Office workers who change desks need their papers, binders and small supplies within reach, and locked away at night. We want a white mobile filing cabinet: a cupboard with a movable shelf, two small drawers and one drawer for A4 hanging files. It is rolled beside or under a desk, on carpet tiles, hard floors and chair mats with raised edges. People sit close, so the cupboard must open with a chair 100 mm in front of it, and legs must not catch on the front. Cupboard and drawers lock separately. It stays where it is parked.

The maker is a mid-sized office furniture works. It works board, tube, wire and sheet metal, welds, upholsters and coats, and regularly buys mouldings, castings, extrusions, turned parts, plating, glass and hardware.

| Need | Target or limit |
|---|---|
| Volume | 4,000 a year |
| Factory cost | aim €190 |
| Width; depth with keys in | 1,000 mm; 550 mm |
| Clear height under the desk | 690 mm |
| Standing out from the front, keys aside | 20 mm at most |
| Mass, empty | 70 kg at most |
| Load, spread | 25 kg each on top, cupboard floor, shelf and in the file drawer; 8 kg in each small drawer |
| Hanging files | rails 330 mm apart, files 240 mm deep |
| Lever-arch files | 320 mm high; two (160 mm) pass the open cupboard at once |
| Drawer travel | 350 mm at least |
| Stability | stands with any drawers open that the user can open, these full and all else empty, and 80 N pressing down on an open front |
| Hand force | door 20 N, full drawer 50 N |
| Duty | 50,000 openings of a drawer |
| Safety standard | EN 14073-2 |

## Design

**What the brief comes down to**

The contents add up to 116 kg. The hard case is not that total but the file drawer: 25 kg hanging in front of the wheels while the rest is empty. That case settles the drawers, the wheels and where the mass goes. Stresses below are set against 140 MPa, a low yield for DC01 sheet.

**1. A thin steel case, 900 wide and 450 deep**

Board 18 mm thick weighs about 12 kg/m²; 0.8 mm steel weighs 6.3. I would rather spend the mass allowance where it stops tipping. So the case is DC01 sheet, spot welded and powder coated, with 12 mm folded edges that look solid. The lid is 901.6 x 450.8 mm and the height 624 mm, which clears the desk by 66 mm.

The cupboard is on the left, 488 mm between its edges, and the drawer bay on the right, 376 mm. A hat section under the lid takes the load on top: 250 N spread over the 500 mm cupboard span gives 250 x 500 / 8 = 15.6 Nm, or about 74 MPa in the hat alone (210 mm³).

**2. Full-extension slides, 400 mm long**

A three-quarter slide of this length travels 300 mm and misses the target. Longer slides need a deeper case and carry the files further out. For 50,000 openings I want rolling balls, not rubbing runners. Standard 45 mm ball slides travel 400 mm. The full file drawer weighs about 31 kg, and 80 N on its open front make that 39. As the 80 N act at the very end, they count for more: taken about the front of the case rails, the two strain the slides like (31 x 0.224 + 8.2 x 0.447) / 0.2 = 53 kg spread along them. The common 35 kg pair would fall 18 kg short, and a slide that gives way drops 31 kg. So the slides are rated 60 kg a pair, the same for all three drawers. They need 13 mm a side, so the drawers are 350 mm wide. The file drawer's sides step inward and end in hemmed rails at 330 mm centres.

**3. Keeping it on its wheels**

A fifth wheel under the file drawer would be cheap, but it would strike the edge of a chair mat. Instead, a flat steel bar of 870 x 160 x 20 mm lies under the rear of the floor. It weighs 21.8 kg and acts 315 mm behind the front wheels' contact line when the casters trail back: 21.8 x 9.81 x 0.315 = 67 Nm. By my estimate the rest of the empty cabinet adds 46 Nm, and the full file drawer, open, takes 31 x 9.81 x 0.229 = 70 Nm, so 43 Nm then remain. At the drawer's front, 0.45 m ahead of the wheels, that is 95 N. Without the bar the cabinet would fall.

The bar also carries the rear casters, so it saves a second channel.

**4. One drawer at a time**

With all three drawers open, the small ones' contents add 16 x 9.81 x 0.22 = 35 Nm and their own mass about 25 Nm. That is more than the 43 Nm in hand. Even one of them would leave only about 13 Nm, or 29 N at the front, so a second drawer must be blocked. I expect slides with a built-in interlock to cost more than a folded bar with its ramps and catches, and the bar can serve the lock too.

- A 3 mm steel lock bar slides on two pins in the right wall. Each drawer has a ramp under its tab on the bar and a catch over it.
- An open top, middle or file drawer holds the bar 10, 5.5 or 1 mm up, with 1 mm of play. These heights stay 3.5 mm apart or more, so another drawer jams within about 22 mm.
- Half a turn of the key swings a pin from 8.5 mm below centre to 8.5 mm above. Less a 2 mm gap, it lifts the bar 15 mm, and all three tabs stand in front of their catches.

**5. A cupboard that opens beside a chair**

A pair of hinged leaves would each sweep about 240 mm, and the chair leaves 100. A roller shutter needs curved tracks and room to store its slats. Two sliding doors, each 270 mm wide, overlap by 56 mm and travel 214 mm. The price is that only part of the cupboard is open at once: 192 mm at the narrower end, between bumper and shelf upright.

Each door rolls on two 40 mm acetal wheels in a PVC track, and two snap-in guides hold its top. A push lock in the front door moves its bolt 10 mm, the last 7 mm of that inside the rear door. The two doors then fill the opening and neither can move.

**6. A shelf that makes room for binders**

Slotted uprights at 20 mm pitch take four hooked clips, in 18 usable positions. The shelf can leave over 320 mm above it or below it. It is a pan 15 mm deep. Half the load on one long edge gives 125 x 480 / 8 = 7.5 Nm, about 70 MPa. The sheet between, held along all four edges, sees at most 0.46 x 0.0014 x 350² / 0.8² = 123 MPa; a clip's foot sees about 90 MPa.

**7. A front that legs slide past**

Bow handles would stand out too far. The pulls are ABS scoops 14 mm deep, set into fronts 18 mm thick, with an upper wall that leans back 20° for the fingers. One pull serves three drawers and two doors, so 20,000 a year share a mould.

**8. Casters**

These are 40 mm twin-wheel casters with M10 stems, rated 60 kg each when rolling and 100 kg when standing, the front pair braked. With everything loaded and the drawers shut, a caster rolls under an estimated 54 kg at most. With the file drawer open, the front right one stands under about 62 kg if the casters trail back. A hand's 80 N on the drawer's front add 8.2 x 0.82 / 0.37 = 18 kg to the front pair; if that one caster took it all, it would carry 80 kg. A rolling rating alone would leave it 20 kg short. The trail is 12 mm at most, as with a longer one the cabinet would tip sooner. In front they screw into weld nuts in a 2 mm hat channel. The channel is 20 mm deep like the bar, so the cabinet stands level.

**How the pieces are made**

- **Panels, doors, fronts, drawer bodies, shelf and channel:** laser and press brake. At 4,000 a year large press tools would not pay. This asks for one bend radius per sheet, reliefs at corners, and hems or returns where hands reach.
- **Slide uprights, box drawer ends, yokes, catches, ramps and pin strips:** blanking die, then brake for all but the flat strips. Webs stay wider than the sheet is thick.
- **Shelf clips:** progressive die, then blackened.
- **Lock bar:** laser, brake, tumble, zinc plate.
- **Pulls, rollers, guides and pen tray:** injection moulded, the pulls and tray with even walls and draft. **Tracks:** extruded, sawn and drilled.
- **Pins:** cold headed, plated and set in their strips.
- **Counterweight:** stock bar, sawn, drilled, tapped and painted.
- **Bought:** slides, casters, locks and keys, bumpers, weld nuts, screws, rivets, washers and clips.

**Order of assembly**

1. Weld the caster nuts into the channel and set the pins in their strips. Weld the uprights, all but the rear left one, and a pin strip to the walls, stiffener and header to the lid.
2. Weld front rail, divider, channel, sides and back to the base, then the rear left shelf upright and the lid. In this order the electrodes reach each seam.
3. Weld drawers, fronts and doors. Coat them and the case, with threads and pins masked.
4. Screw on the counterweight and casters; rivet in the tracks.
5. Grease and fit the lock bar, and hook in the slides.
6. Fit pulls, lock and bumpers, screw the fronts to the drawers, lay in the pen tray and the file divider, and run the drawers in.
7. Hook in the clips and tilt in the shelf.
8. Fit the doors' rollers, pulls, bumpers and lock. Stand the doors in their lanes, rear one first, and push up their guides. Add the keys.

**Check against the brief**

| Target | Verdict |
|---|---|
| Volume | the processes chosen suit it; laser, brake and welding hours for 4,000 cabinets are still to be worked out |
| Cost €190 | not costed, so parts and labour must be priced before release; served by shared laser work, standard slides and locks, one pull for all, and a plain bar as ballast |
| Width, depth | met: 902 mm; 493 mm over the hanging spare key |
| Under the desk | met: 624 mm |
| Chair 100 mm in front, separate locks, parking | chair and locks met: the doors slide sideways, and there are two locks. Parking not shown: the front casters have brakes; how well these hold is to be tested |
| Carpet tiles, hard floors, mat edges | not shown: the case clears the floor by 44 mm, but the loaded 40 mm polyamide wheels have to be tried on all three; if they slip on hard floors or mark them, they need soft treads |
| Standing out | met: 9 mm at the door lock's button, 16 mm at a pressed brake pedal pointing forward |
| Mass | met by estimate, about 60 kg; to be weighed |
| Loads | met by calculation, except when rolled with the file drawer open: lid stiffener 74, cupboard floor 0.75 x 0.0011 x 214² / 0.8² = 59, shelf 123, clips 90 and small drawers' floors 0.75 x 0.00052 x 350² / 0.8² = 75 MPa, all under 140; file slides 53 of 60 kg with 80 N on the front; casters 54 of 60 kg rolling with the drawers shut, and 80 of 100 kg standing with the file drawer open and 80 N on it. Rolling with it open misses the rating: 62 of 60 kg. Slides and casters to be tested |
| Hanging files | met: 330 mm, with 16 mm under the files |
| Lever-arch files | met: 192 mm opening, over 320 mm of height |
| Drawer travel | met: 400 mm |
| Stability | met by calculation at about 95 N; to be tested |
| Hand forces, duty, EN 14073-2 | to be tested |

Before release, the slides and casters need a test with everything loaded, the file drawer open and 80 N at its front edge.

Weak spots:

- More than a third of the cabinet's mass is ballast.
- If the fully loaded cabinet is pushed along with its file drawer open, one caster rolls under about 62 kg, 2 kg over its rolling rating. This stays open: it takes casters with a higher rolling rating, or the buyer's agreement, not yet asked, that drawers are shut before moving.
- The interlock relies on the greased bar falling by its own weight. If it sticks, shut drawers can stay blocked; the duty test has to show that it keeps falling.
- The brake pedals are hidden when the casters point backwards. A short push back swings them out, which the user instructions must explain.

design.py (build123d, millimetres) builds the pieces and their assembly, and ends with product, the parts list, where each made piece names the folder of its shop programs. Its other words: bodies: what moves as one, the first standing still; joins: how the copies of a body hold; joints: a tree, each at 0 in the pose drawn; stops: copies that meet at the end of a range; couples: gears, screws, belts and cables; followers: pushed along until they touch; rolls: how it runs on the floor; order: each copy with the way it comes from, and how far; show: about six seconds of the product at work; along: threaded on before the wire is fixed; in_place: wound, tied or threaded where it sits; carries: the load of its use; yearly: how many are made in a year; spec: the ratings, loads, sizes and flows of such a product; turn: leaves its place by turning. Part 1 of 2:

FILE: design.py
"""Mobile filing cabinet: a welded steel case on casters, with two sliding doors and three drawers."""
from math import hypot, radians, tan

from build123d import *


# Sheet
T, THICK, PLATE_T = 0.8, 1.5, 2  # panels; clips, catches and ramps; channel and backing plates
R, RELIEF = 2 * T, 2  # outside of a bend, and the cut that frees it at a corner
LAP, HEM, SEAM = 12, 5, 0.2  # weld flange, hem, gap at a seam
NUT_HOLE, CLEAR = 6, 6.4  # under an ISO 21670 M5 weld nut; for a bumper, or an M5 screw with room to set
PAN_D, LIP = 18, 10  # thickness of doors and drawer fronts, and their lips

# Case
WIDTH, DEPTH = 900, 450
BOTTOM, FLOOR, SILL, TOP = 44, 70, 80, 624
EDGE, RETURN = 12, 6  # face of top and walls, and how far it turns back
HEAD, INSIDE = TOP - EDGE, WIDTH / 2 - T
LEFT, DIVIDER_X, RIGHT = EDGE - WIDTH / 2, 50, WIDTH / 2 - EDGE
CUPBOARD_X, CUPBOARD_W = (LEFT + DIVIDER_X) / 2, DIVIDER_X - LEFT
BAY_X, BAY_W = (DIVIDER_X + EDGE + RIGHT) / 2, RIGHT - DIVIDER_X - EDGE
HEADER_Y, HEADER_H, HEADER_D = 2, 14, 48
FLANGE_FROM, FLANGE_TO, FOOT_L = RETURN + 1, DEPTH - 4, 400  # flanges that run from front to back
HAT_W, HAT_H = 32, EDGE - T  # stiffeners and slide uprights
TOP_HAT_L, DOOR_HAT_L, UPRIGHT_L, UPRIGHT_Z = 890, 470, 538, (FLOOR + HEAD) / 2

# Casters
CASTER_X, CASTER_Y, SWIVEL = 375, 40, (0, 12, 0, 0)
WHEEL_D, WHEEL_W, WHEEL_GAP, TRAIL = 40, 40, 14, 12
WEIGHT, WEIGHT_Y = (870, 160, 20), 367  # holds the case down against the full, open file drawer and 95 N on its front
WEIGHT_SCREWS, TAP_DRILL, TAP_L = [(-200, 430), (300, 430), (80, 305), (410, 305)], 4.2, 12  # M5, where walls stiffen the floor
CASTER_H, RACE_H, SWIVEL_Z, BRAKE_AT = FLOOR - T - WEIGHT[2], 5, 28, (24, 0, 35)
STEM_D, STEM_PITCH, STEM_L = 10, 1.5, 15  # standard M10 x 15 caster stem
CHANNEL_L, CHANNEL_W, CHANNEL_LAP = 895, 36, 15  # narrow, so that electrodes pass on both sides of it

# Shelf
POST_W, POST_D, POST_Y = 22, 20, (68, 428)  # the uprights, and where their slotted faces stand
SLOT_W, SLOT_H, SLOT_PITCH, SLOTS, SLOT_IN_USE = 10, 3.5, 20, 20, 15
CLIP_W, CLIP_DROP, CLIP_HOOK = 9, 37, 9
SHELF_W, SHELF_D, SHELF_H, SHELF_LIP = 496, 350, 15, 7

# Doors: front, rear
DOOR_W, DOOR_H, DOOR_Y, DOOR_Z = 270, 517, (4, 26), 337.5
DOOR_PULL_X, DOOR_PULL_Z, PUSH_X, PUSH_Z, BUMPER_Z = 101, 18, 109, 141, 244  # from a door's middle
BUMPER_D, BUMPER_H = 11, 2
DOOR_X, DOOR_TRAVEL = DIVIDER_X - BUMPER_H - DOOR_W / 2, CUPBOARD_W - DOOR_W - 2 * BUMPER_H
TRACK_Y, LANE_PITCH = (sum(DOOR_Y) + PAN_D) / 2, DOOR_Y[1] - DOOR_Y[0]
TRACK_L, TRACK_W, TRACK_T, LANE_W, RIB_H, KERB_Y, KERB_H = 460, 41, 1.5, 3.6, 7.5, 23, 11
RIVET_X, RIVET_Y, RIVET_D, RIVET_HOLE, RIVET_SLOT = (-200, 0, 200), 27, 4, 4.3, 6  # slots in the steel let the tracks grow
RUNNER_X, RUNNER_T, ROLLER_D = (-100, 100), 3, 40  # rollers and guides, and the lock bar's pins
GUIDE_W, GUIDE_H, GUIDE_ARM, GUIDE_TAB = 24, 13, 1.6, 12
PIN_D, PIN_L, PIN_CHAMFER, COLLAR_D, COLLAR_H = 5, 12, 0.4, 12, 4.5  # shoulder rivets for rollers and lock bar
PIN_HOLE, SINK_D = 5.1, 7  # their tails are set flush in countersinks
STRIP_L, STRIP_W, LOCK_PLATE = 262, 20, (46, 100)  # backing for the pins and for the push lock
END_PLAY, WASHER_T = 0.6, 1
WASHER_Z = COLLAR_H + RUNNER_T + END_PLAY
GROOVE_D, GROOVE_W, GROOVE_Z = 4, 0.75, WASHER_Z + WASHER_T  # for a DIN 6799 clip, size 4

# Pulls
PULL_L, PULL_W, RIM_W, RIM_T = 212, 25, 4.5, 1.5
PULL_D, PULL_T, OVERHANG = 14, 1.5, 20  # the upper wall leans back by this angle as a grip
WINDOW_L, WINDOW_W = PULL_L + 2 * (PULL_T + SEAM), 29.9
BARB, BARB_L, HEEL_X = 0.6, 120, range(91, 104, 4)  # a barb where the wall can bow; where it is stiff, heels that leave room for the coat

# Drawers: top, middle, file
GAP, FRONT_H, PULL_DROP = 2, (120, 120, 284), 50
FRONT_W, FRONT_Z = BAY_W - 2 * GAP, [HEAD - sum(FRONT_H[:n]) - n * GAP for n in (1, 2, 3)]
SLIDE_L, SLIDE_H, SLIDE_T, SLIDE_ROOM, SLIDE_Y, RACE_X = 400, 45, 12.7, 13, 47, 5.5  # standard 45 mm ball slide
CASE_TABS, CASE_WINDOW, BODY_TABS, BODY_WINDOW = (34, 34 + 317.5), 19, (50, 50 + 273), 11  # its bayonet pattern
BODY_W, BODY_L = BAY_W - 2 * SLIDE_ROOM, DEPTH - T - BUMPER_H - PAN_D
BODY_H, BODY_RISE, SLIDE_RISE, RAMP_RISE = (75, 75, 239), 4, (19, 19, 83), (56, 56, 218)
BODY_Z = [z + BODY_RISE for z in FRONT_Z]
SLIDE_Z = [z + rise for z, rise in zip(BODY_Z, SLIDE_RISE)]
RAMP_Z = [z + rise for z, rise in zip(BODY_Z, RAMP_RISE)]
SCREW_X, SCREW_INSET = 160, 12
YOKE_X, EAR_H = 147, 70  # the yokes that carry the fronts
RAIL_H, RAIL_SPAN = 257, 330  # rails for A4 hanging files
HANGER_W, HANGER_H, HANGER_Y, SKID_W = 20, 240, 280, 10  # the file divider
TRAY_L, TRAY_W, TRAY_H, TRAY_T, PARTITION_X = 330, 90, 25, 2, (20, 90)

# Locks and keys
LOCK_X, LOCK_Z, BEZEL_D, BEZEL_H, PLUG_D, BUTTON_D = 411, 587, 22, 3, 14, 16
LOCK_BARREL, LOCK_L, THROW, DRIVE_D = (19, 16), 16, 8.5, 5  # standard 19 mm pedestal lock: thread, flats, length, drive pin
PUSH_BARREL, PUSH, BOLT_D = (20, 18), 10, 7  # standard 20 mm push lock: thread, flats, bolt
BAR_T, BAR_W, SPINE_W, FINGER_H, TAB_L, TAB_H = RUNNER_T, 30, 22, 20, 14.5, 16
FINGER_GAP, BAR_TRAVEL, STRIP_Z = 2, 16, 460  # over the drive pin; in the slots; the pins stand clear of slides and ramps
BAR_X, BAR_Y, BAR_Z = INSIDE - PLATE_T - COLLAR_H - END_PLAY / 2, 24, LOCK_Z - THROW + DRIVE_D / 2 + FINGER_GAP
BOW_D, KEY_T, BLADE_L, BLADE_W, EYE_D, EYE_RIM, EYE_Y = 22, 2, 16, 6, 4.5, 4, 22
RING_D, RING_WIRE, RING_DROP = 17, 1.2, 10.05

# Interlock: each open drawer holds the lock bar at a height of its own, so no two can be open; the key lifts it above all three
LIFTS, TAB_PLAY = (10, 5.5, 1), 1  # top, middle, file; a tab's play between ramp and catch
TAB_Z = [z - lift + TAB_H / 2 for z, lift in zip(RAMP_Z, LIFTS)]  # their middles, with the drawers shut
LEDGE_W, CATCH_Y, CATCH_L = 11.5, 32, 415
RAMP_Y, RAMP_L, RAMP_DROP, NOSE, TAIL = 58, 372, 12, 20, 35

LOW = (Align.CENTER, Align.CENTER, Align.MIN)
HIGH = (Align.CENTER, Align.CENTER, Align.MAX)
ABOVE, BELOW, BESIDE = (Align.CENTER, Align.MIN), (Align.CENTER, Align.MAX), (Align.MIN, Align.CENTER)


# ---- Sheet features

def folded(plane, corners, start, end, t=T, r=None, hems=(0, 0)):
    """Sheet that lies left of a line of corners, from start to end; a hem turns an edge left (1) or right (-1)."""
    points = [Vector(c) for c in corners]
    lefts = [(b - a).normalized().rotate(Axis.Z, 90) for a, b in zip(points, points[1:])]
    middle = [p + (m + n) * t / 2 / (1 + m.dot(n)) for p, m, n in zip(points, lefts[:1] + lefts, lefts + lefts[-1:])]
    with BuildPart() as sheet:
        with BuildSketch(plane.offset(start)):
            with BuildLine():
                FilletPolyline(middle, radius=(r or t) + t / 2)
                for hem, tip, before in zip(hems, (middle[0], middle[-1]), (middle[1], middle[-2])):
                    if hem:
                        turn = JernArc(tip, tip - before, t, 180 * hem)
                        PolarLine(turn @ 1, HEM, direction=(before - tip).normalized())
            trace(line_width=t)
        extrude(amount=end - start, dir=plane.z_dir)
    return sheet.part


def both_sides(half):
    return [(-x, y) for x, y in reversed(half)] + half


def pan(w, h, depth, lips=(0, 0)):
    """A face at y = 0 with four flanges behind it; the left and the right one may have a lip."""
    section = [(lips[0] - w / 2, depth), *both_sides([(w / 2, 0), (w / 2, depth)]), (w / 2 - lips[1], depth)]
    with BuildPart() as sheet:
        add(folded(Plane.XY, dict.fromkeys(section), R - h / 2, h / 2 - R))
        add(folded(Plane.YZ, [(depth, h / 2), (0, h / 2), (0, -h / 2), (depth, -h / 2)], R - w / 2, w / 2 - R))
        with BuildSketch(Plane.XZ.offset(-RELIEF)):  # the flanges run on to close the corners
            Rectangle(w, h - 2 * (T + SEAM))
            Rectangle(w - 2 * (T + SEAM), h)
            Rectangle(w - 2 * T, h - 2 * T, mode=Mode.SUBTRACT)
        extrude(amount=RELIEF - depth + (RELIEF if any(lips) else 0))
    return sheet.part


def hat(length):
    """A hat section along z, with its flanges on y = 0."""
    web = HAT_W / 2 - T
    return folded(Plane.XY, both_sides([(web, HAT_H - T), (web, 0), (web + LAP, 0)]), -length / 2, length / 2)


def cut_corners(piece, t):
    return piece.edges().filter_by(GeomType.LINE).filter_by(lambda edge: abs(edge.length - t) < 0.001)


def double_d(barrel, play=0):
    with BuildSketch() as outline:
        Circle((barrel[0] + play) / 2)
        Rectangle(barrel[1] + play, 2 * barrel[0], mode=Mode.INTERSECT)
    return outline.sketch


# ---- Case

def wall_section(start, end):
    return folded(Plane.XY, [(LAP, DEPTH - T), (0, DEPTH - T), (0, 0), (EDGE, 0), (EDGE, RETURN)], start, end)


def make_left_side():
    with BuildPart() as side:
        add(wall_section(0, HEAD - BOTTOM))
        with Locations((0, DEPTH / 2)):  # a bottom flange between reliefs, and a tongue that the top caps
            Box(2 * R, FOOT_L + 2 * RELIEF, 4 * R, mode=Mode.SUBTRACT)
            add(folded(Plane.XZ, [(0, TOP - R - BOTTOM), (0, 0), (LAP, 0)], -FOOT_L / 2, FOOT_L / 2))
    return side.part


def make_right_side():
    return mirror(make_left_side(), Plane.YZ)


def make_divider():
    h = TOP - T - FLOOR
    with BuildPart() as divider:
        add(wall_section(SILL - FLOOR, HEAD - FLOOR))
        add(folded(Plane.XZ, [(LAP, h), (0, h), (0, 0), (LAP, 0)], -FLANGE_TO, -FLANGE_FROM))
        with Locations((0, DEPTH / 2, h)):  # the top stiffener passes here
            Box(3 * LAP, HAT_W + 2 * LAP + 2, 2 * (HAT_H + SEAM), mode=Mode.SUBTRACT)
    return divider.part


def make_back():
    h = TOP - R - BOTTOM
    with BuildPart() as back:
        add(folded(Plane.YZ, [(-RETURN, 0), (0, 0), (0, h)], LEFT + SEAM, RIGHT - SEAM))
        with Locations((0, -T / 2, h)):  # it laps over the sides' flanges
            Box(WIDTH - 2 * R, T, h - RELIEF, align=HIGH)
    return back.part


def make_base():
    y, z = DEPTH - T, BOTTOM + RELIEF - FLOOR
    with BuildPart() as base:
        add(folded(Plane.YZ, [(y, z), (y, 0), (T, 0), (T, z)], LEFT + 2 * SEAM, RIGHT - 2 * SEAM))
        add(folded(Plane.XZ, both_sides([(-INSIDE, 0), (-INSIDE, z)]), -FLANGE_TO, -FLANGE_FROM))
        with BuildSketch(), Locations([(CUPBOARD_X + x, RIVET_Y) for x in RIVET_X]):
            SlotOverall(RIVET_SLOT, RIVET_HOLE)
        extrude(amount=-T, mode=Mode.SUBTRACT)
        with Locations(WEIGHT_SCREWS):
            Hole(CLEAR / 2)
    return base.part


def make_front_rail():
    return folded(Plane.YZ, [(0, SILL - BOTTOM - 1.5 * T), (0, 0), (RETURN, 0)], LEFT + SEAM, RIGHT - SEAM, hems=(-1, 0))


def make_top():
    with BuildPart() as top:
        add(pan(DEPTH + T, WIDTH + 2 * T, EDGE, (0, RETURN)), rotation=(-90, 90, 0))
    return top.part


def make_top_stiffener():
    return hat(TOP_HAT_L)


def make_header():
    section = [(HEADER_D + LAP, HAT_H), (HEADER_D, HAT_H), (HEADER_D, 0), (0, 0), (0, 1.5 * T - HEADER_H)]
    with BuildPart() as header:
        add(folded(Plane.YZ, section, SEAM - CUPBOARD_W / 2, CUPBOARD_W / 2 - SEAM, hems=(0, 1)))
        with BuildSketch(), Locations([(x, RIVET_Y - HEADER_Y) for x in RIVET_X]):
            SlotOverall(RIVET_SLOT, RIVET_HOLE)
        extrude(amount=-T, mode=Mode.SUBTRACT)
    return header.part


def make_caster_channel():
    """A hat section under the front of the base."""
    y, h = CHANNEL_W / 2, WEIGHT[2] - PLATE_T
    with BuildPart() as channel:
        add(folded(Plane.YZ, both_sides([(y, 0), (y, h), (y + CHANNEL_LAP, h)]), -CHANNEL_L / 2, CHANNEL_L / 2, PLATE_T))
        with GridLocations(2 * CASTER_X, 0, 2, 1):
            Hole((STEM_D + 1) / 2)
    return channel.part


def make_counterweight():
    """A flat bar, screwed under the rear of the coated case, where it also carries the casters."""
    with BuildPart() as bar:
        Box(*WEIGHT, align=LOW)
        with Locations([(x, y - WEIGHT_Y, WEIGHT[2]) for x, y in WEIGHT_SCREWS]):
            CounterBoreHole(TAP_DRILL / 2, 5 / 2, TAP_L)
        with Locations((0, DEPTH - CASTER_Y - WEIGHT_Y)), GridLocations(2 * CASTER_X, 0, 2, 1):
            Hole(STEM_D / 2)
    return bar.part


def make_slide_upright():  # it fits either way up
    with BuildPart() as upright:
        add(hat(UPRIGHT_L))
        with BuildSketch(Plane.XZ):
            with Locations([(0, z - UPRIGHT_Z) for z in SLIDE_Z]):
                RectangleRounded(CASE_WINDOW, CASE_WINDOW, 0.2)
            mirror(about=Plane.XZ)
        extrude(amount=-HAT_H, mode=Mode.SUBTRACT)
    return upright.part


# ---- Cupboard

def post(*further):
    """A shelf upright on a wall at x = 0, with its slotted face at y = 0."""
    section = [(T, -LAP), (T, 0), (POST_W, 0), (POST_W, POST_D), (HAT_H, POST_D), *further]
    with BuildPart() as upright:
        add(folded(Plane.XY, section, 0, HEAD - T - FLOOR))
        with BuildSketch(Plane.XZ), Locations([(POST_W / 2, SLOT_PITCH * (i + 1)) for i in range(SLOTS)]):
            RectangleRounded(SLOT_W, SLOT_H, 0.5)
        extrude(amount=-T, mode=Mode.SUBTRACT)
    return upright.part


def make_shelf_upright_a():
    return post()


def make_shelf_upright_b():
    return mirror(post(), Plane.YZ)


def make_jamb():
    """The front left upright runs forward to the side's edge, and stops the doors."""
    return mirror(post((HAT_H, POST_Y[0] - RETURN - SEAM)), Plane.YZ)


def make_shelf_clip():
    """A stiff hanger: its tongue stands behind the upright's face, its heel leans on it, its hook takes the shelf."""
    foot, behind = -CLIP_DROP - THICK, T + THICK
    section = [(-CLIP_HOOK, foot + 6), (-CLIP_HOOK, foot), (SEAM, foot), (-2 * THICK, 0), (behind, 0), (behind, CLIP_HOOK)]
    with BuildPart() as clip:
        add(folded(Plane.YZ, section, -CLIP_W / 2, CLIP_W / 2, THICK, r=1))
        fillet(cut_corners(clip, THICK), 1.5)
    return clip.part


def make_shelf():
    with BuildPart() as shelf:
        add(pan(SHELF_D, SHELF_W, SHELF_H, (SHELF_LIP, SHELF_LIP)), rotation=(-90, 90, 0))
        with Locations((0, 0, -SHELF_H)), GridLocations(SHELF_W, SHELF_D, 2, 2):  # no lips at the clips
            Box(2 * POST_W, 2 * LIP, 2 * RELIEF, mode=Mode.SUBTRACT)
    return shelf.part


def make_track():
    """Two lanes between ribs, and a kerb behind the doors."""
    with BuildPart() as track:
        with BuildSketch(Plane.YZ) as section:
            with Locations((KERB_Y, 0)):
                Rectangle(TRACK_W, TRACK_T, align=(Align.MAX, Align.MIN))
                Rectangle(TRACK_T, KERB_H, align=ABOVE)
            with GridLocations(LANE_PITCH, 0, 2, 1), GridLocations(LANE_W + TRACK_T, 0, 2, 1):
                Rectangle(TRACK_T, RIB_H, align=ABOVE)
            fillet(section.vertices(), 0.5)
        extrude(amount=TRACK_L / 2, both=True)
        with Locations([(x, RIVET_Y - TRACK_Y) for x in RIVET_X]):
            Hole(RIVET_HOLE / 2)
    return track.part


def door(pull_x):
    with BuildPart() as leaf:
        add(pan(DOOR_W, DOOR_H, PAN_D, (LIP, LIP)))
        with BuildSketch(Plane.XZ), Locations((pull_x, DOOR_PULL_Z)):
            RectangleRounded(WINDOW_W, WINDOW_L, 0.5)
        extrude(amount=-T, mode=Mode.SUBTRACT)
        with BuildSketch(Plane.XY.offset(DOOR_H / 2)), Locations([(x, PAN_D / 2) for x in RUNNER_X]):
            Rectangle(GUIDE_W + 2 * SEAM, RUNNER_T + 2 * SEAM)  # slots for the guides
        extrude(amount=-T, mode=Mode.SUBTRACT)
        with BuildSketch(Plane.XY.offset(-DOOR_H / 2)), Locations([(x, PAN_D) for x in RUNNER_X]):
            RectangleRounded(ROLLER_D, PAN_D + 2 * RUNNER_T, 1)  # notches for the rollers
        extrude(amount=T, mode=Mode.SUBTRACT)
        with Locations(Pos(0, PAN_D / 2, BUMPER_Z) * Rot(Y=90)):
            Hole(CLEAR / 2)
    return leaf.part


def make_front_door():
    with BuildPart() as leaf:
        add(door(-DOOR_PULL_X))
        with BuildSketch(Plane.XZ), Locations((PUSH_X, PUSH_Z)):
            add(double_d(PUSH_BARREL, 0.3))
        extrude(amount=-T, mode=Mode.SUBTRACT)
    return leaf.part


def make_rear_door():
    with BuildPart() as leaf:
        add(door(DOOR_PULL_X))
        with BuildSketch(Plane.XZ), Locations((PUSH_X - DOOR_TRAVEL, PUSH_Z)):
            SlotOverall(BOLT_D + 5, BOLT_D + 3)  # strike for the push lock
        extrude(amount=-T, mode=Mode.SUBTRACT)
    return leaf.part


def make_door_stiffener():
    return hat(DOOR_HAT_L)


def make_lock_plate():
    with BuildPart() as plate:
        with BuildSketch():
            RectangleRounded(*LOCK_PLATE, 5)
            Circle((PUSH_BARREL[0] + 1) / 2, mode=Mode.SUBTRACT)
        extrude(amount=PLATE_T)
    return plate.part


def make_pin_strip():
    with BuildPart() as strip:
        with BuildSketch():
            RectangleRounded(STRIP_L, STRIP_W, 3)
        extrude(amount=PLATE_T)
        with Locations([Pos(X=x) * Rot(X=180) for x in RUNNER_X]):
            CounterSinkHole(PIN_HOLE / 2, SINK_D / 2, counter_sink_angle=90)
    return strip.part


def make_pin():
    with BuildPart() as pin:
        Cylinder(COLLAR_D / 2, COLLAR_H, align=LOW)
        Cylinder(PIN_D / 2, PIN_L, align=LOW)
        chamfer(pin.edges().sort_by(Axis.Z)[-1], PIN_CHAMFER)
        with BuildSketch(Plane.XZ), Locations((GROOVE_D / 2, GROOVE_Z)):
            Rectangle(PIN_D, GROOVE_W, align=Align.MIN)
        revolve(mode=Mode.SUBTRACT)
        with Locations((0, 0, -PLATE_T)):  # the tail, as it is set
            Cylinder(PIN_D / 2, PLATE_T, align=LOW)
            Cone(SINK_D / 2, PIN_D / 2, (SINK_D - PIN_D) / 2, align=LOW)
    return pin.part


def make_roller():
    with BuildPart() as roller:
        Cylinder(ROLLER_D / 2, RUNNER_T)
        fillet(roller.edges().filter_by(GeomType.CIRCLE), 0.5)
        Hole(PIN_D / 2 + 0.1)
    return roller.part


def make_door_guide():
    """A tongue on a plate. Its two barbed arms open over the door's slot; squeezed by their tabs, they let it down again."""
    x, root, barb = GUIDE_W / 2, GUIDE_H - 2, T + 2 * SEAM
    stem, inner = x - 5, x - GUIDE_ARM
    half = [(stem, -1), (stem, root), (inner - 1.2, root), (inner, barb), (inner, -GUIDE_TAB), (x + 1, -GUIDE_TAB), (x, -GUIDE_TAB / 2),
            (x, barb), (x + SEAM + BARB, barb), (inner, GUIDE_H)]
    with BuildPart() as guide:
        with BuildSketch(Plane.XZ) as tongue:
            Polygon(both_sides(half), align=None)
            fillet(tongue.vertices().filter_by(lambda corner: abs(corner.Y) >= root), 0.5)
        extrude(amount=RUNNER_T / 2, both=True)
        with BuildSketch(Plane.XZ):
            Rectangle(2 * stem + 1, 2.5, align=BELOW)
        extrude(amount=PAN_D / 2 - RELIEF, both=True, taper=0.5)
    return guide.part

def scoop(wall):
    """The hollow of a pull, grown by a wall."""
    top, rise = PULL_W / 2, PULL_D * tan(radians(OVERHANG))
    with BuildPart() as hollow:
        with BuildSketch(Plane.YZ.shift_origin((0, -RIM_T, 0))) as section:
            with BuildLine():
                line = Polyline((0, -top), (0, top), (PULL_D, top + rise), (PULL_D, 10))
                TangentArc(line @ 1, line @ 0, tangent=(0, -1))
            make_face()
            fillet(section.vertices().sort_by(Axis.Y)[-1], 2)
            if wall:
                offset(amount=wall, kind=Kind.INTERSECTION)
        extrude(amount=PULL_L, both=True)
        with BuildSketch(Plane.ZX.offset(-RIM_T)):  # draft on the ends
            Rectangle(2 * PULL_W, PULL_L + 2 * wall)
        extrude(amount=2 * PULL_D, taper=2, mode=Mode.INTERSECT)
        fillet([e for e in hollow.edges() if abs(e.center().X) > 1 and e.center().Y > 0], 1 + wall)
    return hollow.part

def make_pull():
    """Its upper wall hooks behind the sheet, and a barbed lip under the lower one snaps in."""
    with BuildPart() as pull:
        with BuildSketch(Plane.XZ):
            RectangleRounded(PULL_L + 2 * RIM_W, PULL_W + 2 * RIM_W, 1.5)
        extrude(amount=RIM_T)
        add(scoop(PULL_T))
        seat = pull.faces().filter_by(Plane.XZ).sort_by(Axis.Y)[1]
        fillet(seat.inner_wires().edges(), 0.3)
        with BuildSketch([Plane.YZ.offset(s * x) for x in HEEL_X for s in (-1, 1)]), Locations((0, SEAM - WINDOW_W / 2)):
            Polygon((0, 0), (T, 0), (3, 1), (7, 7), (0, 7), align=None)
        extrude(amount=PULL_T / 2, both=True)
        with BuildSketch(Plane.YZ) as lip, Locations((0, -WINDOW_W / 2)):
            Polygon((-1, 0), (T + SEAM, 0), (T + SEAM + 0.3, -BARB), (3, 0.2), (3, 0.8), (0, 0.8), (0, 1.5), (-1, 1.5), align=None)
            fillet(lip.vertices().sort_by_distance((0, 0.8 - WINDOW_W / 2))[0], 0.3)
        extrude(amount=BARB_L / 2, both=True)
        add(scoop(0), mode=Mode.SUBTRACT)
    return pull.part


# ---- Drawers

def screw_places(i):
    """From the middle of a drawer's end."""
    return [(x, s * (BODY_H[i] / 2 - SCREW_INSET)) for s in (-1, 1) for x in (-SCREW_X, SCREW_X)]


def drawer_front(i):
    with BuildPart() as front:
        with Locations((0, 0, FRONT_H[i] / 2)):
            add(pan(FRONT_W, FRONT_H[i], PAN_D, (LIP, LIP)))
        with BuildSketch(Plane.XZ), Locations((0, FRONT_H[i] - PULL_DROP)):
            RectangleRounded(WINDOW_L, WINDOW_W, 0.5)
        extrude(amount=-T, mode=Mode.SUBTRACT)
    return front.part


def make_top_front():
    with BuildPart() as front:
        add(drawer_front(0))
        with BuildSketch(Plane.XZ), Locations((LOCK_X - BAY_X, LOCK_Z - FRONT_Z[0])):
            add(double_d(LOCK_BARREL, 0.3))
        extrude(amount=-T, mode=Mode.SUBTRACT)
    return front.part


def make_middle_front():
    return drawer_front(1)


def make_file_front():
    return drawer_front(2)


def make_yoke():
    """It backs a front round the pull and the lock, and its two ears are screwed to the drawer."""
    top, middle, y = FRONT_H[0] - 2 * R, BODY_RISE + T + BODY_H[0] / 2, PAN_D - T - PLATE_T
    section = both_sides([(YOKE_X, 0), (YOKE_X, y), (SCREW_X + SCREW_INSET, y)])
    with BuildPart() as yoke:
        with BuildSketch(Plane.XZ):
            with Locations((0, top)):
                Rectangle(2 * (YOKE_X - 2 * PLATE_T - RELIEF), top - middle, align=BELOW)
                RectangleRounded(FRONT_W - 2 * (LIP + 1), top - middle - EAR_H / 2 - 2 * RELIEF, 3, align=BELOW)
            with Locations((LOCK_X - BAY_X, LOCK_Z - FRONT_Z[0])):
                Circle((LOCK_BARREL[0] + 1) / 2, mode=Mode.SUBTRACT)
        extrude(amount=-PLATE_T)
        add(folded(Plane.XY, section, middle - EAR_H / 2, middle + EAR_H / 2, PLATE_T))
        with BuildSketch(Plane.XZ):
            with Locations((0, FRONT_H[0] - PULL_DROP + WINDOW_W / 2 + GAP)):
                RectangleRounded(WINDOW_L + 2 * GAP, FRONT_H[0], 3, align=BELOW)
            with Locations((0, middle)), Locations(screw_places(0)):
                Circle(NUT_HOLE / 2)
        extrude(amount=-PAN_D, mode=Mode.SUBTRACT)
    return yoke.part


def drawer_body(i, side):
    """Bottom and sides, with hemmed rims and windows for the slides' tabs."""
    with BuildPart() as body:
        add(folded(Plane.XZ, both_sides([(BODY_W / 2, 0), *side]), -BODY_L, 0, hems=(1, -1)))
        with BuildSketch(Plane.YZ), Locations([(SLIDE_Y - PAN_D + y, SLIDE_RISE[i]) for y in BODY_TABS]):
            RectangleRounded(BODY_WINDOW, BODY_WINDOW, 0.2)
        extrude(amount=BODY_W, both=True, mode=Mode.SUBTRACT)
    return body.part


def make_box_body():
    return drawer_body(0, [(BODY_W / 2, BODY_H[0] + HEM)])  # the hem clears the catch


def make_file_body():
    ledge, rail = BODY_H[2] + 3 * T, (RAIL_SPAN - T) / 2
    return drawer_body(2, [(BODY_W / 2, ledge), (rail, ledge), (rail, RAIL_H - 1.5 * T)])


def drawer_end(i):
    """Front or back wall of a drawer; its holes take the front's screws, or at the back two bumpers."""
    with BuildPart() as panel:
        add(pan(BODY_W - 2 * T, BODY_H[i], LAP))
        with BuildSketch(Plane.XZ), Locations(screw_places(i)):
            Circle(CLEAR / 2)
        extrude(amount=-T, mode=Mode.SUBTRACT)
    return panel.part


def make_box_end():
    return drawer_end(0)


def make_file_end():
    return drawer_end(2)


def make_file_divider():
    """It hangs on the rails by two skids, and slides along with the files."""
    x = RAIL_SPAN / 2 - 3
    with BuildPart() as plate:
        add(folded(Plane.YZ, [(HANGER_W, T), (0, T), (0, -HANGER_H)], -x, x))
        fillet(cut_corners(plate, T).group_by(Axis.Z)[0], 5)
        with BuildSketch():
            with Locations((0, HANGER_W)):
                Rectangle(RAIL_SPAN + SKID_W, HANGER_W - 2 * R, align=BELOW)
            with GridLocations(2 * (x + T) + SKID_W, 0, 2, 1):
                RectangleRounded(SKID_W, 2 * HANGER_W, 2)
        extrude(amount=T)
    return plate.part


def basin(inset):
    with BuildPart() as shape:
        with BuildSketch(-Plane.XY.offset(TRAY_H)):
            Rectangle(TRAY_L - 2 * inset, TRAY_W - 2 * inset)
        extrude(amount=TRAY_H - inset, taper=3)
        fillet(shape.edges() - shape.edges().group_by(Axis.Z)[-1], 7 - inset)
    return shape.part


def make_pen_tray():
    with BuildPart() as tray:
        with BuildSketch(Plane.XZ), Locations([(x, 0) for x in PARTITION_X]):
            Trapezoid(1.6, TRAY_H, 89.25, align=ABOVE)
        extrude(amount=TRAY_W, both=True)
        add(basin(0), mode=Mode.INTERSECT)
        add(basin(0) - basin(TRAY_T))
        partitions = tray.faces().filter_by(lambda face: abs(face.normal_at().X) > 0.9995)
        fillet(partitions.edges().filter_by_position(Axis.Z, 0, TRAY_H - 1), 1)
    return tray.part


def ledge(start, end, leg):
    """An angle on a drawer's side at x = 0, with its top at z = 0."""
    return folded(Plane.XZ, [(LEDGE_W, 0), (0, 0), (0, -leg)], -end, -start, THICK)


def make_catch():
    """It passes over its tab and keeps the lock bar from rising further; its end stops at a tab that stands higher."""
    with BuildPart() as catch:
        add(ledge(0, CATCH_L, TAB_H))
        fillet(cut_corners(catch, THICK), 1)
    return catch.part


def make_ramp():
    """Its nose lifts the lock bar, and jams while another drawer's catch keeps that down; its tail is for running the drawer in."""
    nose, tail = RAMP_DROP / tan(radians(NOSE)), RAMP_DROP / tan(radians(TAIL))
    section = [(RAMP_L + tail, -RAMP_DROP), (RAMP_L, 0), (0, 0), (-nose, -RAMP_DROP)]
    with BuildPart() as ramp:
        add(folded(Plane.YZ, section, 2 * THICK + T, LEDGE_W, THICK))
        add(ledge(LIP, RAMP_L - LIP, LAP))
        add(ledge(-hypot(nose, RAMP_DROP), -LIP, LAP), rotation=(NOSE, 0, 0))
        fillet(cut_corners(ramp, THICK).group_by(Axis.X)[-1], 1)
    return ramp.part


def make_lock_bar():
    """A spine with a finger that the lock's drive pin lifts, and a tab for each drawer. Its edges are tumbled round, and it is greased."""
    tabs = [z - BAR_Z for z in TAB_Z]
    slots = [(BAR_W - SPINE_W / 2, STRIP_Z + z - BAR_TRAVEL / 2 - SEAM - BAR_Z) for z in RUNNER_X]
    with BuildPart() as bar:
        with Locations((0, BAR_W, FINGER_H)):
            Box(BAR_T, SPINE_W, FINGER_H + TAB_H / 2 - tabs[-1], align=Align.MAX)
        add(folded(Plane.XY, [(LOCK_X - THROW - BAR_X, 0), (0, 0), (0, BAR_W)], 0, FINGER_H, BAR_T))
        with Locations([(0, 0, z) for z in tabs]):
            add(folded(Plane.XY, [(-TAB_L, 0), (0, 0), (0, BAR_W)], -TAB_H / 2, TAB_H / 2, BAR_T))
        fillet(cut_corners(bar, BAR_T), 1.5)
        with BuildSketch(Plane.YZ), Locations(slots):
            SlotCenterToCenter(BAR_TRAVEL, PIN_D + 2 * SEAM, rotation=90)
        extrude(amount=-BAR_T, mode=Mode.SUBTRACT)
    return bar.part


# ---- Bought parts; the balls, stops, wafers, springs and cams inside slides, locks and casters are left out

def bayonets(places, window):
    """For the windows of a sheet at x < 0: the front hook hangs under a lug, the rear one points back."""
    z = window / 2
    front, rear = Plane.XZ.offset(-places[0]), Plane((0, places[1] - 1, 0), (1, 0, 0), (0, 0, -1))
    with BuildPart() as tabs:
        with BuildSketch(front, rear), Locations((0, -z)):
            Polygon((0, 0), (0, 1.5), (-2.5, 1.5), (-3.8, -3.5), (-2.6, -3.5), (-1.3, 0), align=None)
        with BuildSketch(front), Locations((0, z - 0.3)):
            Polygon((0, -3), (0, 0), (-T, 0), align=None)
        extrude(amount=z - SEAM, both=True)
    return tabs.part


def raceway(outside, inside, mouth):
    with BuildPart() as rail:
        with BuildSketch(Plane.XZ), Locations((RACE_X, 0)):
            SlotOverall(*outside, rotation=90)
            SlotOverall(*inside, rotation=90, mode=Mode.SUBTRACT)
            Rectangle(SLIDE_T, mouth, align=BESIDE, mode=Mode.SUBTRACT)
        extrude(amount=-SLIDE_L)
    return rail.part


def make_left_case_rail():
    return raceway((SLIDE_H, 2 * RACE_X), (SLIDE_H - 2.4, 8.6), 38) + bayonets(CASE_TABS, CASE_WINDOW)


def make_middle_rail():
    return raceway((SLIDE_H - 2.5, 8.5), (28, 5), 24)


def make_left_drawer_rail():
    with BuildPart() as rail:
        with BuildSketch(Plane.XZ), Locations((RACE_X, 0)):
            SlotOverall(27.9, 4.9, rotation=90)
            Rectangle(SLIDE_T - RACE_X, 23, align=BESIDE)
            Rectangle(2 * RACE_X, 19, mode=Mode.SUBTRACT)
        extrude(amount=-SLIDE_L)
        with Locations((SLIDE_T, 0)):
            add(bayonets(BODY_TABS, BODY_WINDOW), rotation=(0, 180, 0))
    return rail.part


def make_right_case_rail():
    return mirror(make_left_case_rail(), Plane.YZ)


def make_right_drawer_rail():
    return mirror(make_left_drawer_rail(), Plane.YZ)


def lock_case(barrel, bore, length):
    """Bezel and threaded barrel; z = 0 is the face of the sheet, and +z is outside."""
    with BuildPart() as case:
        Cylinder(BEZEL_D / 2, BEZEL_H, align=LOW)
        fillet(case.edges().sort_by(Axis.Z)[-1], 2)
        extrude(double_d(barrel), -length)
        with Locations((0, 0, BEZEL_H)):
            CounterBoreHole(BOLT_D / 2 + 0.05, bore / 2 + 0.05, BLADE_L + 2)
    return case.part


def lock_core(d, face):
    with BuildPart() as core, Locations((0, 0, face)):
        Cylinder(d / 2, BLADE_L + 2, align=HIGH)
        fillet(core.edges().sort_by(Axis.Z)[-1], 1)
        Cylinder(BOLT_D / 2, face + PAN_D + 1, align=HIGH)
        Box(KEY_T + 0.1, BLADE_W + 0.1, BLADE_L + 0.5, align=HIGH, mode=Mode.SUBTRACT)
    return core.part


def make_drawer_lock():
    return lock_case(LOCK_BARREL, PLUG_D, LOCK_L)


def make_lock_plug():
    with BuildPart() as plug:
        add(lock_core(PLUG_D, BEZEL_H))
        with BuildSketch(Plane.XY.offset(-PAN_D - 1)), Locations((0, -THROW / 2)):  # the crank
            SlotCenterToCenter(THROW, BOLT_D + 1, rotation=90)
        extrude(amount=-3)
        with Locations((0, -THROW, -PAN_D - 3)):
            Cylinder(DRIVE_D / 2, 12, align=HIGH)
        chamfer(plug.edges().sort_by(Axis.Z)[0], 1.5)
    return plug.part


def make_push_lock():
    return lock_case(PUSH_BARREL, BUTTON_D, PAN_D)


def make_lock_button():
    return lock_core(BUTTON_D, BEZEL_H + PUSH)


def nut(d, flats, h=4):
    with BuildPart() as hexagon:
        with BuildSketch():
            RegularPolygon(flats / 2, 6, major_radius=False)
            Circle(d / 2, mode=Mode.SUBTRACT)
        extrude(amount=h)
    return hexagon.part


def make_drawer_lock_nut():
    return nut(LOCK_BARREL[0], 22, 2.5)


def make_push_lock_nut():
    return nut(PUSH_BARREL[0], 24)


def weld_nut(d, flats, h, flange_d, flange_t):
    with BuildPart() as flanged:
        add(nut(d, flats, h))
        Cylinder(flange_d / 2, flange_t, align=LOW)
        Hole(d / 2)
    return flanged.part


def make_weld_nut():
    return weld_nut(5, 8, 5, 15.5, 0.8)


def make_caster_nut():
    return weld_nut(STEM_D, 15, 12.5, 26.5, 1.2)


def key_blank(bow_d, shoulder):
    """The eye is at the origin, the blade points to +y."""
    with BuildPart() as key:
        with BuildSketch(Plane.YZ):
            with Locations((bow_d / 2 - EYE_RIM, 0)):
                Circle(bow_d / 2)
            Rectangle(shoulder, 2 * EYE_RIM, align=BESIDE)
            Rectangle(shoulder + BLADE_L, BLADE_W, align=BESIDE)
            with Locations((shoulder + BLADE_L - 6, 0)), GridLocations(4, BLADE_W, 4, 2):
                Rectangle(1.5, 1.5, rotation=45, mode=Mode.SUBTRACT)
            Circle(EYE_D / 2, mode=Mode.SUBTRACT)
        extrude(amount=KEY_T / 2, both=True)
    return key.part


def make_key():
    return key_blank(BOW_D, EYE_Y)


def make_long_key():
    """The drawers' spare key has a long, thick grip."""
    with BuildPart() as key:
        add(key_blank(2 * EYE_RIM, 46))
        with BuildSketch(Plane.YZ), Locations((3, 0)):
            RectangleRounded(36, 20, 8, align=BESIDE)
        extrude(amount=2.5, both=True)
    return key.part


def make_key_ring():
    with BuildPart() as ring:
        Torus(RING_D / 2, RING_WIRE / 2, rotation=(90, 0, 0))
    return ring.part


def make_caster_stem():
    with BuildPart() as stem:
        with Locations((0, 0, CASTER_H - RACE_H)):  # ball race, and flats for a spanner
            Cylinder(11, RACE_H - 3, align=LOW)
            add(nut(STEM_D, 17, RACE_H))
            Cylinder(STEM_D / 2, RACE_H + STEM_L, align=LOW)
        chamfer(stem.edges().sort_by(Axis.Z)[-1], 1)
        with Locations((0, 0, SWIVEL_Z)):  # swivel pin and its collar
            Cylinder(4, CASTER_H - SWIVEL_Z, align=LOW)
            Cylinder(5, 2, align=LOW)
    return stem.part


def make_caster_hood():
    with BuildPart() as hood:
        with Locations((0, 0, CASTER_H - RACE_H)):
            Cylinder(8, 23, align=HIGH)
        with Locations(Pos(TRAIL, 0, WHEEL_D / 2) * Rot(X=90)):
            Cylinder(WHEEL_D / 2 + 4, WHEEL_W - 2)
            Hole(3.05)
            with Locations((0, 0, WHEEL_W / 2), (0, 0, -WHEEL_W / 2)):
                Cylinder(WHEEL_D / 2 + 1.5, WHEEL_W - WHEEL_GAP + 0.4, mode=Mode.SUBTRACT)
        split(bisect_by=Plane.XY.offset(WHEEL_D / 2 - 5))
        with Locations((0, 0, SWIVEL_Z - 0.1)):  # seat of the swivel pin
            Cylinder(4.05, CASTER_H, align=LOW, mode=Mode.SUBTRACT)
            Cylinder(5.1, 2.2, align=LOW, mode=Mode.SUBTRACT)
        with Locations(BRAKE_AT):  # seat of the brake
            Cylinder(1.55, 11, rotation=(90, 0, 0), mode=Mode.SUBTRACT)
            with Locations((6, 0, 5)):
                Box(20, 8.2, 18, mode=Mode.SUBTRACT)
    return hood.part


def make_caster_brake():
    with BuildPart() as pedal:
        with BuildSketch(Plane.XZ):
            Circle(3.5)
            Polygon((0, -1), (12, 4), (12, 7), (6, 7), (0, 3), align=None)
        extrude(amount=4, both=True)
        Cylinder(1.5, 10.8, rotation=(90, 0, 0))
        with BuildSketch(Plane.XY.offset(4)), Locations((20, 0)):  # once the cabinet is pushed home, it trails forward for a foot
            RectangleRounded(23, 20, 3)
        extrude(amount=3)
    return pedal.part


def make_caster_wheels():
    with BuildPart() as wheels:
        Cylinder(WHEEL_D / 2, WHEEL_W, rotation=(90, 0, 0))
        fillet(wheels.edges().filter_by(GeomType.CIRCLE), 1.5)
        Box(WHEEL_D, WHEEL_GAP, WHEEL_D, mode=Mode.SUBTRACT)
        Cylinder(3, WHEEL_GAP, rotation=(90, 0, 0))
    return wheels.part


def turned(*profile):
    with BuildPart() as piece:
        with BuildSketch(Plane.XZ):
            Polygon(*profile, align=None)
        revolve()
    return piece.part


def make_bumper():
    neck, head = CLEAR / 2, BUMPER_D / 2
    return turned((0, -4), (neck - BARB, -4), (neck + BARB, -T), (neck, -T), (neck, 0), (head, 0), (head - 1, BUMPER_H), (0, BUMPER_H))


def make_washer():
    return turned((2.65, 0), (5, 0), (5, WASHER_T), (2.65, WASHER_T))


def make_push_rivet():
    r, grip = RIVET_D / 2, TRACK_T + T + SEAM
    with BuildPart() as rivet:
        add(turned((0, -7), (r - BARB, -7), (r + BARB, -grip - SEAM), (r, -grip), (r, 0), (2 * r, 0), (r + 1, 1.5), (0, 1.5)))
        Box(2 * RIVET_D, 1.6, 7, align=HIGH, mode=Mode.SUBTRACT)
    return rivet.part


def make_screw():  # ISO 7045 M5 x 10
    with BuildPart() as screw:
        Cylinder(9.5 / 2, 3.7, align=LOW)
        fillet(screw.edges().sort_by(Axis.Z)[-1], 1.85)
        Cylinder(5 / 2, 10, align=HIGH)
        chamfer(screw.edges().sort_by(Axis.Z)[0], 0.6)
        with Locations((0, 0, 3.7)), PolarLocations(0, 2, angular_range=180):
            Box(5, 1.25, 3.7, mode=Mode.SUBTRACT)
    return screw.part


def make_e_clip():
    with BuildPart() as clip:
        with BuildSketch():
            Circle(4.5)
            Circle(GROOVE_D / 2, mode=Mode.SUBTRACT)
            Rectangle(5, 3.2, align=BESIDE, mode=Mode.SUBTRACT)
        extrude(amount=0.7)
    return clip.part


# ---- Places

ABOUT_FACE, OUTWARD, INWARD = Rot(Z=180), Rot(X=90), Rot(X=-90)  # the last two turn +z to the front and to the back
CASTERS = [Pos(x, y) for y in (CASTER_Y, DEPTH - CASTER_Y) for x in (-CASTER_X, CASTER_X)]
HOODS = [at * Rot(Z=angle) for at, angle in zip(CASTERS, SWIVEL)]
AXLES = [at * Pos(TRAIL, 0, WHEEL_D / 2) for at in HOODS]
BRAKES = [at * Pos(BRAKE_AT) for at in HOODS[:2]]
POSTS = [Pos(-INSIDE, POST_Y[1], FLOOR), Pos(DIVIDER_X, POST_Y[0], FLOOR) * ABOUT_FACE,
         Pos(-INSIDE, POST_Y[0], FLOOR) * ABOUT_FACE, Pos(DIVIDER_X, POST_Y[1], FLOOR)]
CLIPS = [at * Pos(s * POST_W / 2, 0, SLOT_IN_USE * SLOT_PITCH - SLOT_H / 2) for at, s in zip(POSTS, (1, 1, -1, -1))]
SHELF = Pos((DIVIDER_X - INSIDE) / 2, sum(POST_Y) / 2, CLIPS[0].position.Z - CLIP_DROP + SHELF_H - RELIEF)
TRACKS = [Pos(CUPBOARD_X, TRACK_Y, FLOOR), Pos(CUPBOARD_X, TRACK_Y, HEAD - T) * Rot(Y=180)]
DOORS = [Pos(DOOR_X, y, DOOR_Z) for y in DOOR_Y]
GUIDES = [at * Pos(x, PAN_D / 2, DOOR_H / 2 - T) for at in DOORS for x in RUNNER_X]
ROLLERS = [Pos(DOOR_X + x, y + PAN_D / 2, FLOOR + TRACK_T + ROLLER_D / 2) * INWARD for y in DOOR_Y for x in RUNNER_X]
STRIPS = [Pos(DOOR_X, y + T, ROLLERS[0].position.Z) * INWARD for y in DOOR_Y]
STRIPS += [Pos(INSIDE, BAR_Y + BAR_W - SPINE_W / 2, STRIP_Z) * Rot(Y=-90)]
PINS = [at * Pos(x, 0, PLATE_T) for at in STRIPS for x in RUNNER_X]
UPRIGHTS = [Pos(x, SLIDE_Y + y, UPRIGHT_Z) * Rot(Z=a) for x, a in ((DIVIDER_X + T, -90), (INSIDE, 90)) for y in CASE_TABS]
LEFT_SLIDES = [Pos(DIVIDER_X + EDGE, SLIDE_Y, z) for z in SLIDE_Z]
RIGHT_SLIDES = [Pos(RIGHT, SLIDE_Y, z) for z in SLIDE_Z]
BODIES = [Pos(BAY_X, PAN_D, z) for z in BODY_Z]
ENDS = [at * Pos(0, y, T + h / 2) * Rot(Z=a) for at, h in zip(BODIES, BODY_H) for y, a in ((0, 0), (BODY_L, 180))]
FIXINGS = [at * Pos(x, 0, z) * OUTWARD for i, at in enumerate(ENDS[::2]) for x, z in screw_places(i)]  # seams under the screws

WEIGHT_FIXINGS = [Pos(x, y, FLOOR - T) * Rot(X=180) for x, y in WEIGHT_SCREWS]
YOKES = [Pos(BAY_X, T, z) for z in (*FRONT_Z, FRONT_Z[2] + FRONT_H[2] - FRONT_H[0])]
LEDGES = [Pos(RIGHT - SLIDE_ROOM, 0, z) for z in RAMP_Z]
PULLS = [Pos(BAY_X, 0, z + h - PULL_DROP) for z, h in zip(FRONT_Z, FRONT_H)]

PULLS += [at * Pos(s * DOOR_PULL_X, 0, DOOR_PULL_Z) * Rot(Y=s * 90) for at, s in zip(DOORS, (-1, 1))]
BUMPERS = [at * Pos(x, 0, z) * OUTWARD for i, at in enumerate(ENDS[1::2]) for x, z in screw_places(i)[:2]]
BUMPERS += [at * Pos(s * DOOR_W / 2, PAN_D / 2, BUMPER_Z) * Rot(Y=s * 90) for at in DOORS for s in (-1, 1)]
DRAWER_LOCK, PUSH_LOCK = Pos(LOCK_X, 0, LOCK_Z), DOORS[0] * Pos(PUSH_X, 0, PUSH_Z)
KEYS = [DRAWER_LOCK * Pos(Y=-BEZEL_H - EYE_Y), PUSH_LOCK * Pos(Y=-BEZEL_H - PUSH - EYE_Y)]
RINGS = [at * Pos(Z=-RING_DROP) for at in KEYS]
SPARES = [at * Pos(Z=-RING_DROP) * INWARD for at in RINGS]


def copies(piece, places, shift=Pos()):
    return [at * shift * piece for at in places]


if __name__ == "__main__":
    assembly = Compound(children=[
        Pos(Z=FLOOR) * make_base(),  # Base-1
        Pos(Z=BOTTOM) * make_front_rail(),  # Front rail-1
        Pos(-WIDTH / 2, 0, BOTTOM) * make_left_side(),  # Left side-1
        Pos(WIDTH / 2, 0, BOTTOM) * make_right_side(),  # Right side-1
        Pos(DIVIDER_X, 0, FLOOR) * make_divider(),  # Divider-1
        Pos(0, DEPTH, BOTTOM) * make_back(),  # Back-1
        Pos(0, (DEPTH + T) / 2, TOP) * make_top(),  # Top-1
        Pos(0, DEPTH / 2, TOP - T) * Rot(-90, 90, 0) * make_top_stiffener(),  # Top stiffener-1
        Pos(CUPBOARD_X, HEADER_Y, HEAD) * make_header(),  # Header-1
        *copies(make_slide_upright(), UPRIGHTS),  # Slide upright
        Pos(0, CASTER_Y, CASTER_H) * make_caster_channel(),  # Caster channel-1
        Pos(0, WEIGHT_Y, CASTER_H) * make_counterweight(),  # Counterweight-1
        *copies(make_weld_nut(), FIXINGS, Pos(Z=PLATE_T)),  # Weld nut
        *copies(make_screw(), FIXINGS + WEIGHT_FIXINGS, Pos(Z=-T) * Rot(X=180)),  # Screw, thread lock
        *copies(make_caster_nut(), CASTERS[:2], Pos(Z=CASTER_H + PLATE_T)),  # Caster nut
        *copies(make_caster_stem(), CASTERS),  # Caster stem
        *copies(make_caster_hood(), HOODS),  # Caster hood
        *copies(make_caster_wheels(), AXLES),  # Caster wheels
        *copies(make_caster_brake(), BRAKES),  # Caster brake
        *copies(make_shelf_upright_a(), POSTS[:2]),  # Shelf upright A
        POSTS[2] * make_jamb(),  # Jamb-1
        POSTS[3] * make_shelf_upright_b(),  # Shelf upright B-1
        *copies(make_shelf_clip(), CLIPS),  # Shelf clip
        SHELF * make_shelf(),  # Shelf-1
        *copies(make_track(), TRACKS),  # Track
        *copies(make_push_rivet(), [at * Pos(x, RIVET_Y - TRACK_Y, TRACK_T) for at in TRACKS for x in RIVET_X]),  # Push rivet
        DOORS[0] * make_front_door(),  # Front door-1
        DOORS[1] * make_rear_door(),  # Rear door-1
        *copies(make_door_stiffener(), DOORS, Pos(Y=T)),  # Door stiffener
        *copies(make_door_guide(), GUIDES),  # Door guide
        *copies(make_roller(), ROLLERS),  # Roller
        *copies(make_pin_strip(), STRIPS),  # Pin strip
        *copies(make_pin(), PINS),  # Pin
        *copies(make_e_clip(), PINS, Pos(Z=GROOVE_Z)),  # E clip
        *copies(make_washer(), PINS, Pos(Z=WASHER_Z)),  # Washer
        *copies(make_left_case_rail(), LEFT_SLIDES),  # Left case rail
        *copies(make_right_case_rail(), RIGHT_SLIDES),  # Right case rail
        *copies(make_middle_rail(), LEFT_SLIDES + [at * Rot(Y=180) for at in RIGHT_SLIDES]),  # Middle rail
        *copies(make_left_drawer_rail(), LEFT_SLIDES),  # Left drawer rail
        *copies(make_right_drawer_rail(), RIGHT_SLIDES),  # Right drawer rail
        *copies(make_box_body(), BODIES[:2]),  # Box body
        BODIES[2] * make_file_body(),  # File body-1
        *copies(make_box_end(), ENDS[:4]),  # Box end
        *copies(make_file_end(), ENDS[4:]),  # File end
        *copies(make_catch(), LEDGES, Pos(0, CATCH_Y, TAB_H + TAB_PLAY + THICK)),  # Catch
        *copies(make_ramp(), LEDGES, Pos(Y=RAMP_Y)),  # Ramp
        Pos(BAY_X, 0, FRONT_Z[0]) * make_top_front(),  # Top front-1
        Pos(BAY_X, 0, FRONT_Z[1]) * make_middle_front(),  # Middle front-1
        Pos(BAY_X, 0, FRONT_Z[2]) * make_file_front(),  # File front-1
        *copies(make_yoke(), YOKES),  # Yoke
        *copies(make_pull(), PULLS),  # Pull
        *copies(make_bumper(), BUMPERS),  # Bumper
        BODIES[0] * Pos(0, LAP + GAP + TRAY_W / 2, T) * make_pen_tray(),  # Pen tray-1
        BODIES[2] * Pos(0, HANGER_Y, RAIL_H) * make_file_divider(),  # File divider-1
        Pos(BAR_X, BAR_Y, BAR_Z) * make_lock_bar(),  # Lock bar-1
        DRAWER_LOCK * OUTWARD * make_drawer_lock(),  # Drawer lock-1
        DRAWER_LOCK * OUTWARD * make_lock_plug(),  # Lock plug-1
        DRAWER_LOCK * Pos(Y=T + PLATE_T) * INWARD * make_drawer_lock_nut(),  # Drawer lock nut-1
        PUSH_LOCK * OUTWARD * make_push_lock(),  # Push lock-1
        PUSH_LOCK * OUTWARD * make_lock_button(),  # Lock button-1
        PUSH_LOCK * Pos(Y=T) * INWARD * make_lock_plate(),  # Lock plate-1
        PUSH_LOCK * Pos(Y=T + PLATE_T) * INWARD * make_push_lock_nut(),  # Push lock nut-1
        *copies(make_key(), KEYS + SPARES[1:]),  # Key
        SPARES[0] * make_long_key(),  # Long key-1
        *copies(make_key_ring(), RINGS),  # Key ring
    ])

# ---- Product

UP, DOWN, FRONT, BACK, WEST, EAST = (0, 0, 1), (0, 0, -1), (0, -1, 0), (0, 1, 0), (-1, 0, 0), (1, 0, 0)
DRAWERS, LEAVES = ["top drawer", "middle drawer", "file drawer"], ["Front door-1", "Rear door-1"]
TROUGHS, FRONTS = ["Box body-1", "Box body-2", "File body-1"], ["Top front-1", "Middle front-1", "File front-1"]
PANELS = [["Box end-1", "Box end-2"], ["Box end-3", "Box end-4"], ["File end-1", "File end-2"]]
STAGE = SLIDE_L / 2  # a middle rail runs out so far, and its drawer as far again
WHITE, SCREW = "#f2f3f3", "Screw, thread lock"
SLIDE = "full-extension ball slide 400 x 45 x 12.7, 400 travel, 60 kg a pair, bayonet mount, with stops, detent and release"
CASTER = "heavy-duty twin-wheel swivel caster 40 mm, 60 kg rolling, 100 kg standing, trail 12 at most, ball race, M10 x 15 stem with thread lock, the front pair with brakes"
PEDESTAL_LOCK = "pedestal wafer lock 19 mm, half turn, with drive pin, 17 mm lift"
DOOR_LOCK = "sliding-door push lock 20 mm, with catch and return spring"


def each(piece, count, group=0):
    """The names of a piece's first, second or later group of so many copies."""
    return [f"{piece}-{group * count + n + 1}" for n in range(count)]


def made(material, finish, *names, **more):
    return {name: {"folder": name.lower().replace(" ", "_"), "material": material, "finish": finish, **more} for name in names}


def bought(what, material, finish, *names, **more):
    return {name: {"bought": what, "material": material, "finish": finish, **more} for name in names}


def thread(male, d, pitch, start, end):
    return [{"male": male, "d": d, "pitch": pitch, "from": (0, 0, start), "to": (0, 0, end)}]


def joint(kind, name, on, at, axis, **more):
    return {"name": name, "type": kind, "on": on, "moves": name, "at": at.position, "axis": axis, **more}


def put(way, travel, *names):
    return {"put": names, "from": way, "travel": travel}


def led(names, *path, **more):
    return {"put": names, "path": path, **more}


def swung(at, angle):
    return {"at": at.position, "axis": at.x_axis.direction, "angle": angle}


def group(name, first, *steps):
    return {"group": name, "steps": [{"put": [first]}, *steps]}


def yokes(i):
    """A front's yoke with its nuts; the file front has two, each with one pair."""
    nuts = each("Weld nut", 4, i)
    return {f"Yoke-{i + 1}": nuts} if i < 2 else {"Yoke-3": nuts[:2], "Yoke-4": nuts[2:]}


def drawer_copies(i):
    fittings = [f"{piece}-{i + 1}" for piece in ("Pull", "Catch", "Ramp", "Left drawer rail", "Right drawer rail")]
    return [TROUGHS[i], FRONTS[i], *PANELS[i], *fittings, *yokes(i), *each("Weld nut", 4, i),
            *each(SCREW, 4, i), *each("Bumper", 2, i)]


def door_copies(i):
    return [LEAVES[i], f"Door stiffener-{i + 1}", f"Pin strip-{i + 1}", f"Pull-{i + 4}", *each("Pin", 2, i), *each("E clip", 2, i),
            *each("Washer", 2, i), *each("Door guide", 2, i), *each("Bumper", 2, i + 3)]


def pull_step(i):
    """Held aslant, the pull slides in along its upper wall, and is swung home."""
    out = (PULLS[i] * Rot(X=OVERHANG / 2)).y_axis.direction * -20
    return led([f"Pull-{i + 1}"], out, turn=swung(PULLS[i] * Pos(Z=PULL_W / 2 + RIM_W), -OVERHANG / 2))


def hooked(names, at, tabs, side, up, *further):
    """A rail's rear hook is slid into its window; its front is then swung home, and the lug snaps in."""
    turn = {"at": (at * Pos(Y=tabs[1] + 8)).position, "axis": Vector(-9 * up, 0, 4 * side).normalized(), "angle": 2}
    return led(names, (0, -5, 0), (20 * side, 0, 0), *further, turn=turn)
